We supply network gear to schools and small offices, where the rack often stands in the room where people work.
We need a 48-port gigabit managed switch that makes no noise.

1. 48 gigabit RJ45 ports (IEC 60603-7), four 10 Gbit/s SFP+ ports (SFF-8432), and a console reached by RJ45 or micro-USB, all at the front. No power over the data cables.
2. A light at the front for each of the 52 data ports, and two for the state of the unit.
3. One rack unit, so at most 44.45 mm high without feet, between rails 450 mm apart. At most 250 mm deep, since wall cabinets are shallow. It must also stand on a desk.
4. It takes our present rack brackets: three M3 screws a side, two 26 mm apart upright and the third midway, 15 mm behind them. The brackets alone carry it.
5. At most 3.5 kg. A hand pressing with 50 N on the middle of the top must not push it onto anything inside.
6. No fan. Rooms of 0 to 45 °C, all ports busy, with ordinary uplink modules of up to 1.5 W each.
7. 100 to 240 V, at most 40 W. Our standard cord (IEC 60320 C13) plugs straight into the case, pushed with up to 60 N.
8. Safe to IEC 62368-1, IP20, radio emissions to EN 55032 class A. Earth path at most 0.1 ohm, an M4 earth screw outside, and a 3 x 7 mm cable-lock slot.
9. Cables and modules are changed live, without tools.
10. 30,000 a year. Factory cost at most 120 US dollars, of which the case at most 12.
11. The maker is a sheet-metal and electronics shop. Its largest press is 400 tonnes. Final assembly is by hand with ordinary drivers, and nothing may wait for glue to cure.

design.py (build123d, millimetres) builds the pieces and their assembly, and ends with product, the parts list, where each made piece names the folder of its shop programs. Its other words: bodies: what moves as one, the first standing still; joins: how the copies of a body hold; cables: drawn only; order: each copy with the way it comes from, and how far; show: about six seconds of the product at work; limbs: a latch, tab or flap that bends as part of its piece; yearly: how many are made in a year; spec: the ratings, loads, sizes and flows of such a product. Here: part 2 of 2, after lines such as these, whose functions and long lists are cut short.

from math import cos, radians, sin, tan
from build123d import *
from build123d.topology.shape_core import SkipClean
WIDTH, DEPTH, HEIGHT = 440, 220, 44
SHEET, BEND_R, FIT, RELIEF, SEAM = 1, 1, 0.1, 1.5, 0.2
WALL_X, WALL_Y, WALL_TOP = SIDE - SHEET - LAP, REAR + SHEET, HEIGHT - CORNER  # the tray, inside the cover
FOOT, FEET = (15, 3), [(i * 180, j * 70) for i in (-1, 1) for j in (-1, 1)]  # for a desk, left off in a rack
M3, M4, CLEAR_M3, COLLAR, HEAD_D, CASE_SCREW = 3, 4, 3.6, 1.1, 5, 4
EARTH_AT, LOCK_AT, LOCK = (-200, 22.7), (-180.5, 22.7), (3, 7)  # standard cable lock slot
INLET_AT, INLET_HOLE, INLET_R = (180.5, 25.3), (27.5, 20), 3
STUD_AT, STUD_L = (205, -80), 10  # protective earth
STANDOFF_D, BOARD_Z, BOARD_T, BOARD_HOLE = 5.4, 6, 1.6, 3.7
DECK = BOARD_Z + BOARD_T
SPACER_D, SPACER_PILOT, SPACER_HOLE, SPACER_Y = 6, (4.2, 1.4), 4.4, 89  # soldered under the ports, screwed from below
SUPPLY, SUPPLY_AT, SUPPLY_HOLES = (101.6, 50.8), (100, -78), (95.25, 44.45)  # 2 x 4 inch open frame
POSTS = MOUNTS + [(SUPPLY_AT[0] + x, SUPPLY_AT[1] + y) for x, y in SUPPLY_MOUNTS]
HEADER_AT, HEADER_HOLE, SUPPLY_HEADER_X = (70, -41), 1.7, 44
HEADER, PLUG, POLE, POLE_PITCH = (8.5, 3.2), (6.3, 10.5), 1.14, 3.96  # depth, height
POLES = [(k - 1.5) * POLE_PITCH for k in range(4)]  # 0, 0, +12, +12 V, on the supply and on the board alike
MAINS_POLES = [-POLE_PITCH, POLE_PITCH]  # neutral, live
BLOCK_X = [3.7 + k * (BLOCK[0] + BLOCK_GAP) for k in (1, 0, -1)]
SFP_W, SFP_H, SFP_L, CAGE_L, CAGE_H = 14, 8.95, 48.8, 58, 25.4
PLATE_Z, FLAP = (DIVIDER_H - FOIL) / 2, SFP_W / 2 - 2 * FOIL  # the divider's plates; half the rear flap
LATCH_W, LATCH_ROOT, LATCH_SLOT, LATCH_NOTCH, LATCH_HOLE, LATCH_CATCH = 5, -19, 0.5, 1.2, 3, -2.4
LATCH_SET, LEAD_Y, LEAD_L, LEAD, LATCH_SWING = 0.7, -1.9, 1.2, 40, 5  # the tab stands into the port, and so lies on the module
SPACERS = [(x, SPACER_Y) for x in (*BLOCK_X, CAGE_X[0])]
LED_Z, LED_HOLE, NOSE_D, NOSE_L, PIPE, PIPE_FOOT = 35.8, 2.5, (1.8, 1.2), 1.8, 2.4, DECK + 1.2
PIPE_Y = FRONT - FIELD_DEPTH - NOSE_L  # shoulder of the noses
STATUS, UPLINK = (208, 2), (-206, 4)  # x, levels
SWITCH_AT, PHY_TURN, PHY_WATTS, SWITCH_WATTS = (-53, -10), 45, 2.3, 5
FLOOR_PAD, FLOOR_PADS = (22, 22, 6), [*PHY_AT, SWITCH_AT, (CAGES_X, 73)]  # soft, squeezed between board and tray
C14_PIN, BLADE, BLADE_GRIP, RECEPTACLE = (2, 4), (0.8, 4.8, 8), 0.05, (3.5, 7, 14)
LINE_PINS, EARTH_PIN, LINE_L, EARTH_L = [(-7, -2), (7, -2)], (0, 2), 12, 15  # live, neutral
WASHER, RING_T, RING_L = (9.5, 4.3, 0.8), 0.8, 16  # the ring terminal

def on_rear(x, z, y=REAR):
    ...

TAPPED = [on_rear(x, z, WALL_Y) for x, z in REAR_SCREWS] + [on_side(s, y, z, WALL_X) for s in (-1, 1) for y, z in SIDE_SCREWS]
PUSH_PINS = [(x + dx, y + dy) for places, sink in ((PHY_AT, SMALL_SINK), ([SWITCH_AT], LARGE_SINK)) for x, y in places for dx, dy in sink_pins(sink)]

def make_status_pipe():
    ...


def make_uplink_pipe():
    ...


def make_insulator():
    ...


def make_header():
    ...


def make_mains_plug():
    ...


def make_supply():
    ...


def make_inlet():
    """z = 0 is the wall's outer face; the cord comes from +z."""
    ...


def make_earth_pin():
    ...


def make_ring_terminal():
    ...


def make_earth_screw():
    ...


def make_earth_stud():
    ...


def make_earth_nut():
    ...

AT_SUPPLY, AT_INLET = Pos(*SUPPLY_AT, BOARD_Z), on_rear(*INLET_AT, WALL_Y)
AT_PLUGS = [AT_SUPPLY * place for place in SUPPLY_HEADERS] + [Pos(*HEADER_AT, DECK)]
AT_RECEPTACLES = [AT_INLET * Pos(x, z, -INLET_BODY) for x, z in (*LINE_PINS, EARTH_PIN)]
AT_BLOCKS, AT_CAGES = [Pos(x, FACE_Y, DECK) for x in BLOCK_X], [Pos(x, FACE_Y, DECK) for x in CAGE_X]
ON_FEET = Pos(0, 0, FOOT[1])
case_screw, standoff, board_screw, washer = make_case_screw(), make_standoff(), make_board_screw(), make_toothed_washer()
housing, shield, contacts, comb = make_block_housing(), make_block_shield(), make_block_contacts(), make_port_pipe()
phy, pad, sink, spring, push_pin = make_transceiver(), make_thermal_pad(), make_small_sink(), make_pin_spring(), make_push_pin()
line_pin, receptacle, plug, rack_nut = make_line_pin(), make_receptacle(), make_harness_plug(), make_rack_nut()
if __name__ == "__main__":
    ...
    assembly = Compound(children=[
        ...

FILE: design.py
        *[ON_FEET * Pos(x, y, BOARD_Z) * push_pin for x, y in PUSH_PINS],  # Push pin
        *[ON_FEET * Pos(x, PIPE_Y, LED_Z) * comb for x in BLOCK_X],  # Port pipe

        ON_FEET * Pos(STATUS[0], PIPE_Y, DECK) * make_status_pipe(),  # Status pipe-1
        ON_FEET * Pos(UPLINK[0], PIPE_Y, DECK) * make_uplink_pipe(),  # Uplink pipe-1
        ON_FEET * AT_PLUGS[2] * make_header(),  # Header-1
        ON_FEET * Pos(*SUPPLY_AT, SHEET) * make_insulator(),  # Insulator-1
        ON_FEET * AT_SUPPLY * make_supply(),  # Supply-1
        ON_FEET * AT_PLUGS[0] * make_mains_plug(),  # Mains plug-1
        *[ON_FEET * place * plug for place in AT_PLUGS[1:]],  # Harness plug
        ON_FEET * AT_INLET * make_inlet(),  # Inlet-1
        *[ON_FEET * AT_INLET * Pos(x, z) * line_pin for x, z in LINE_PINS],  # Line pin
        ON_FEET * AT_INLET * Pos(*EARTH_PIN) * make_earth_pin(),  # Earth pin-1
        *[ON_FEET * place * receptacle for place in AT_RECEPTACLES],  # Receptacle
        ON_FEET * Pos(*STUD_AT) * make_earth_stud(),  # Earth stud-1
        ON_FEET * Pos(*STUD_AT, SHEET) * washer,  # Toothed washer-1
        ON_FEET * Pos(*STUD_AT, SHEET + WASHER[2]) * make_ring_terminal(),  # Ring terminal-1
        ON_FEET * Pos(*STUD_AT, SHEET + WASHER[2] + RING_T) * washer,  # Toothed washer-3
        ON_FEET * Pos(*STUD_AT, SHEET + 2 * WASHER[2] + RING_T) * make_earth_nut(),  # Earth nut-1
        ON_FEET * on_rear(*EARTH_AT, WALL_Y) * washer,  # Toothed washer-2
        ON_FEET * on_rear(*EARTH_AT, WALL_Y - WASHER[2]) * make_earth_screw(),  # Earth screw-1
    ])


def copies(name, count, first=1):
    return [f"{name}-{k}" for k in range(first, first + count)]


def made(name, material, finish, **more):
    return {name: {"folder": name.lower().replace(" ", "_"), "material": material, "finish": finish, **more}}


def bought(name, unit, material, finish, grams, **more):
    return {name: {"bought": unit, "material": material, "finish": finish, "grams": grams, **more}}


def point(place, *offset):
    return list((ON_FEET * place * Pos(*offset)).position)


def thread(male, place, start, end):
    """M3, along the z of place."""
    return {"male": male, "d": M3, "pitch": 0.5, "from": list((place * Pos(0, 0, start)).position), "to": list((place * Pos(0, 0, end)).position)}


def lead(colour, start, out, via, end, into):
    """One insulated core of 0.75 mm2."""
    return {"d": 2, "finish": f"{colour} plastic", "through": [["case", start, out], ["case", point(Pos(*via[0])), via[1]], ["case", end, into]]}


STEEL, PAINT, BLACK, NYLON = "galvanised steel DX51D", "#4b4c4e paint", "black plastic", "PA6-GF30 V0"
BLOCK_UNIT, CONSOLE_UNIT = "shielded RJ45 jack block 2 x 8 with gigabit magnetics and panel tabs", "shielded RJ45 jack 8P8C with panel tabs"
INLET_UNIT = "snap-in mains inlet IEC 60320 C14, 250 V 10 A"
UP, DOWN, AHEAD, BACK, RIGHT, LEFT = [0, 0, 1], [0, 0, -1], [0, 1, 0], [0, -1, 0], [1, 0, 0], [-1, 0, 0]
PLUG_TOP, LOOP_Z, HARNESS_Z = HEADER[1] + PLUG[1], 32, 37  # the 12 V leads arch clear of the supply's heat sink
ON_BOARD = ["Switch chip-1", *copies("Transceiver", 6), "USB socket-1", "Header-1"]
PIPES, UNDER_PADS = [*copies("Port pipe", 3), "Status pipe-1", "Uplink pipe-1"], copies("Floor thermal pad", len(FLOOR_PADS))
PADS, SINKS = [*copies("Thermal pad", 6), "Large thermal pad-1"], [*copies("Small sink", 6), "Large sink-1"]
PINS, SPRINGS = copies("Push pin", len(PUSH_PINS)), copies("Pin spring", len(PUSH_PINS))

product = {
    "name": "48-port gigabit managed network switch, fanless, 1U",
    "yearly": 30000,
    "pieces": {
        **made("Tray", STEEL, PAINT, threads=[thread(False, place, 0, -SHEET - COLLAR) for place in TAPPED]),
        **made("Cover", STEEL, PAINT),
        **made("Front panel", STEEL, PAINT),
        **made("Cover ledge", STEEL, PAINT),
        **made("Main board", "FR4", "green"),
        # The cages are laser spot welded from half-hard CuNi18Zn18 strip
        **made("Cage shell", "nickel silver", "nickel"),
        **made("Cage divider", "nickel silver", "nickel"),
        **made("Cage collar", "phosphor bronze", "nickel", flexible=True),
        **made("Small sink", "aluminium 6063-T6", "black anodised aluminium"),
        **made("Large sink", "aluminium 6063-T6", "black anodised aluminium"),
        # The pads are ceramic-filled and tacky
        **made("Thermal pad", "silicone", "grey rubber"),
        **made("Large thermal pad", "silicone", "grey rubber"),
        **made("Floor thermal pad", "silicone", "grey rubber"),
        **made("Cage thermal pad", "silicone", "grey rubber"),
        **made("Pin spring", "stainless steel 304", "stainless steel"),
        **made("Port pipe", "PC", "clear"),
        **made("Status pipe", "PC", "clear"),
        **made("Uplink pipe", "PC", "clear"),
        **made("Insulator", "PC V0", BLACK),
        **bought("Block housing", BLOCK_UNIT, "PBT-GF30 V0", BLACK, 85),
        **bought("Block shield", BLOCK_UNIT, "brass C260", "nickel", 18, flexible=True),
        **bought("Block contacts", BLOCK_UNIT, "phosphor bronze", "gold", 6),
        **bought("Console housing", CONSOLE_UNIT, "PBT-GF30 V0", BLACK, 3),
        **bought("Console shield", CONSOLE_UNIT, "brass C260", "nickel", 2, flexible=True),
        **bought("Console contacts", CONSOLE_UNIT, "phosphor bronze", "gold", 0.2),
        **bought("USB socket", "micro-USB B socket", "stainless steel 304", "nickel", 0.3, inside=BLACK),
        **bought("SFP connector", "stacked SFP+ connector 2 x 1, 40 contacts", "PBT-GF30 V0", BLACK, 6),
        **bought("Transceiver", f"octal gigabit Ethernet PHY chip, LQFP-144 with exposed pad, {PHY_WATTS} W", "bakelite", BLACK, 1.4),
        **bought("Switch chip", f"Ethernet switch chip with processor, lidded BGA-676, {SWITCH_WATTS} W", "bakelite", BLACK, 3),
        **bought("Push pin", "heat sink push pin 3 mm", "PA6", "white plastic", 0.2, flexible=True),
        # Headers, plugs and receptacles have tinned brass contacts in their nylon
        **bought("Header", "locking header, 4 poles at 3.96, 10 A", NYLON, "white plastic", 1.5),
        **bought("Harness plug", "locking crimp plug, 4 poles at 3.96, 250 V 10 A", NYLON, "white plastic", 2),

        **bought("Mains plug", "locking crimp plug, 3 poles at 3.96 with the middle one empty, 250 V 10 A", NYLON, "white plastic", 1.5),
        **bought("Supply", "open-frame power supply 100-240 V to 12 V 60 W, with fuse in the live line", "FR4", "#2f6b3a plastic", 130),
        **bought("Inlet", INLET_UNIT, NYLON, "#262626 plastic", 7),
        **bought("Line pin", INLET_UNIT, "brass C260", "nickel", 1),
        **bought("Earth pin", INLET_UNIT, "brass C260", "nickel", 1.2),
        **bought("Receptacle", "insulated crimp receptacle terminal for a 4.8 x 0.8 blade", NYLON, "#d8d4c8 plastic", 1),
        **bought("Ring terminal", "crimp ring terminal M4, earth", "brass C260", "tin", 1),
        **bought("Toothed washer", "toothed lock washer M4, 9.5 across", "spring steel", "nickel", 0.3),
        # The teeth under a case screw's head lock it, and bond the cover through its bare seat
        **bought("Case screw", "countersunk screw M3x4, serrated undercut head 5 x 1, cross recess, black nickel plated", "cold-heading steel C10C",
                 "black nickel", 0.3, threads=[thread(True, Pos(), -SHEET, -CASE_SCREW)]),
        **bought("Standoff", "self-clinching standoff M3x6, barrel 5.4", "free-cutting steel 11SMnPb30", "zinc steel", 0.8, threads=[thread(False, Pos(), BOARD_Z, 0)]),
        **bought("Board spacer", "solder-on spacer M3x5", "brass C360", "tin", 1, threads=[thread(False, Pos(), SHEET - BOARD_Z, SPACER_PILOT[1])]),
        "Foot": {"bought": "FOOT 15x3"},
        "Board screw": {"bought": "ISO7045 M3x6"},
        "Earth screw": {"bought": "ISO7045 M4x6", "finish": "nickel"},
        "Rack nut": {"bought": "CLINCH M3"},
        "Lug nut": {"bought": "CLINCH M4"},
        "Earth stud": {"bought": "STUD M4x10"},
        "Earth nut": {"bought": "ISO4032 M4"},
    },
    "bodies": {"case": []},
    "joins": [
        *[[copy, "Tray-1", "press"] for copy in [*copies("Standoff", len(POSTS)), *copies("Rack nut", 6), "Lug nut-1", "Earth stud-1"]],  # clinched
        *[[copy, "Main board-1", "solder"] for copy in [*ON_BOARD, *copies("Block shield", 3), "Console shield-1", *copies("SFP connector", 2), *copies("Cage shell", 2)]],
        *[[copy, "Main board-1", "solder"] for copy in copies("Board spacer", len(SPACERS))],
        *[[copy, "Main board-1", "press"] for copy in PIPES],
        ["Front panel-1", "Tray-1", "weld"], ["Cover ledge-1", "Front panel-1", "weld"],  # spot welds on the tongue, the ears' dimples and the ledge's pads
        *[[copy, f"Cage shell-{k}", "weld"] for k in (1, 2) for copy in (f"Cage divider-{k}", "Cage collar-1")],  # laser spots
        # The pads hold by their own tack
        *[[pad, on, "glue"] for pad, on in (*zip(PADS, SINKS), *[(pad, "Main board-1") for pad in UNDER_PADS], ("Cage thermal pad-1", "Cage shell-1"))],
        *[[foot, "Tray-1", "glue"] for foot in copies("Foot", 4)],
        *[[pin, "Main board-1", "snap"] for pin in PINS],
        ["Mains plug-1", "Supply-1", "snap"], ["Harness plug-1", "Supply-1", "snap"], ["Harness plug-2", "Header-1", "snap"],
        *[[f"Receptacle-{k + 1}", pin, "press"] for k, pin in enumerate(("Line pin-1", "Line pin-2", "Earth pin-1"))],  # sprung on
        ["Inlet-1", "Tray-1", "snap"], ["Insulator-1", "Tray-1", "glue"],  # the insulator has an adhesive back
    ],
    "limbs": [{"name": f"{row} latch {k}", "of": f"Cage divider-{k}", "at": point(AT_CAGES[k - 1], 0, LATCH_ROOT, CAGE_H / 2 + s * PLATE_Z),
               "axis": [-s, 0, 0], "range": [0, LATCH_SWING],
               "box": [[-LATCH_W / 2 - SEAM, LATCH_ROOT, s * PLATE_Z - 1], [LATCH_W / 2 + SEAM, 0, s * PLATE_Z + 1]]}
              for k in (1, 2) for row, s in (("upper", 1), ("lower", -1))],
    "cables": [
        *[lead(colour, point(AT_RECEPTACLES[k], 0, 0, -RECEPTACLE[2]), AHEAD, ([INLET_AT[0] - 16, -68 + 6 * k, LOOP_Z], LEFT),
               point(AT_PLUGS[0], MAINS_POLES[1 - k], 0, PLUG_TOP), DOWN) for k, colour in enumerate(("brown", "blue"))],
        lead("#9ab52a", point(AT_RECEPTACLES[2], 0, 0, -RECEPTACLE[2]), AHEAD, ([STUD_AT[0] - 10, -53, LOOP_Z], [1, 0, -0.6]),
             point(Pos(*STUD_AT), 0, RING_L, SHEET + WASHER[2] + 1.8), BACK),  # green and yellow
        *[lead(colour, point(AT_PLUGS[1], POLES[k], 0, PLUG_TOP), UP, ([HEADER_AT[0] - 10 + POLES[k], -60 + POLES[k] / 2, HARNESS_Z], [0.5, 1, 0]),
               point(AT_PLUGS[2], POLES[k], 0, PLUG_TOP), DOWN) for k, colour in enumerate(("black", "black", "red", "red"))],
    ],
    "order": [
        {"put": ["Tray-1"]},
        {"group": "panel", "steps": [{"put": ["Front panel-1"]}, {"put": ["Cover ledge-1"], "from": BACK, "travel": 20}]},
        {"put": ["@panel"], "from": AHEAD, "travel": 20},
        {"put": [*copies("Standoff", len(POSTS)), "Earth stud-1"], "from": DOWN, "travel": 12},
        *[{"put": nuts, "from": way, "travel": 5} for nuts, way in ((copies("Rack nut", 3), RIGHT), (copies("Rack nut", 3, 4), LEFT), (["Lug nut-1"], AHEAD))],
        {"put": ["Inlet-1", "Line pin-1", "Line pin-2", "Earth pin-1"], "from": BACK, "travel": 30},
        *[{"group": f"cage {k}", "steps": [{"put": [f"Cage shell-{k}"]}, {"put": [f"Cage divider-{k}"], "from": AHEAD, "travel": 40}]} for k in (1, 2)],
        {"group": "cages", "steps": [{"put": ["@cage 1"]}, {"put": ["@cage 2"], "from": LEFT, "travel": 10}, {"put": ["Cage collar-1"], "from": AHEAD, "travel": 12}]},
        *[{"group": pin, "steps": [{"put": [pin]}, {"put": [spring], "from": DOWN, "travel": 20}]} for pin, spring in zip(PINS, SPRINGS)],  # captive behind the barb
        {"group": "board", "steps": [
            {"put": ["Main board-1"]},
            {"put": copies("Board spacer", len(SPACERS)), "from": DOWN, "travel": 5},
            {"put": ON_BOARD + copies("SFP connector", 2), "from": UP, "travel": 10},
            *[{"put": [f"{unit} {part}-{k}" for part in ("housing", "shield", "contacts")], "from": UP, "travel": 35}
              for unit, k in (("Block", 1), ("Block", 2), ("Block", 3), ("Console", 1))],
            *[{"put": parts, "from": UP, "travel": 35} for parts in (["@cages"], PADS, SINKS, *[[f"@{pin}"] for pin in PINS], PIPES)],
            {"put": UNDER_PADS, "from": DOWN, "travel": 5}]},
        # The board is carried forward clear of the standoffs, and slides only the last 2 mm, on its bare screw pads
        {"put": ["@board"], "path": [[0, -2, 0], [0, 0, 1.5], [0, -16, 0], [0, 0, 45]]},
        {"put": copies("Case screw", len(SPACERS)), "from": DOWN, "travel": 8},
        *[{"put": parts, "from": UP, "travel": 45} for parts in (
            ["Insulator-1"], ["Supply-1"], copies("Board screw", len(POSTS)), ["Toothed washer-1"], ["Ring terminal-1"], ["Toothed washer-3"], ["Earth nut-1"],
            ["Mains plug-1", *copies("Harness plug", 2), "Cage thermal pad-1"])],
        {"put": copies("Receptacle", 3), "path": [[0, 10, 0], [0, 0, 30]]},
        {"put": ["Cover-1"], "path": [[0, -14, 0], [0, 0, 50]]},  # a hand tilts its tongue under the panel
        {"put": [*copies("Case screw", 2, 5), "Toothed washer-2"], "from": BACK, "travel": 10},
        {"put": copies("Case screw", 2, 7), "from": LEFT, "travel": 10},
        {"put": copies("Case screw", 2, 9), "from": RIGHT, "travel": 10},
        {"put": ["Earth screw-1"], "from": BACK, "travel": 10},
        {"put": copies("Foot", 4), "from": DOWN, "travel": 5},
    ],
    "show": [{"move": {"upper latch 1": LATCH_SWING, "lower latch 2": LATCH_SWING}, "seconds": 1}, {"move": {"upper latch 1": 0, "lower latch 2": 0}, "seconds": 0.5},
             {"light": True, "seconds": 4.5}],
    "spec": {
        "size": [WIDTH, None, HEIGHT + FOOT[1]], "grams": 3000, "volts": 230, "watts": 32.7, "ip": 20, "celsius": [0, 45], "ambient": 45,  # any mains from 100 to 240 V
        "mates": [["Block housing-1", "RJ45 jack"], ["Console housing-1", "RJ45 jack"], ["Cage shell-1", "SFP cage"], ["Inlet-1", "C14"], ["Rack nut-1", "M3"]],
        # The whole heat is stated; the draught through the vents takes 6 W of it, and the case sheds the rest, fed by the pads and by radiation
        "air": {"in": [1, 0, 0], "watts": 32.7, "rise": 20, "m_s": 0.1},
    },
}
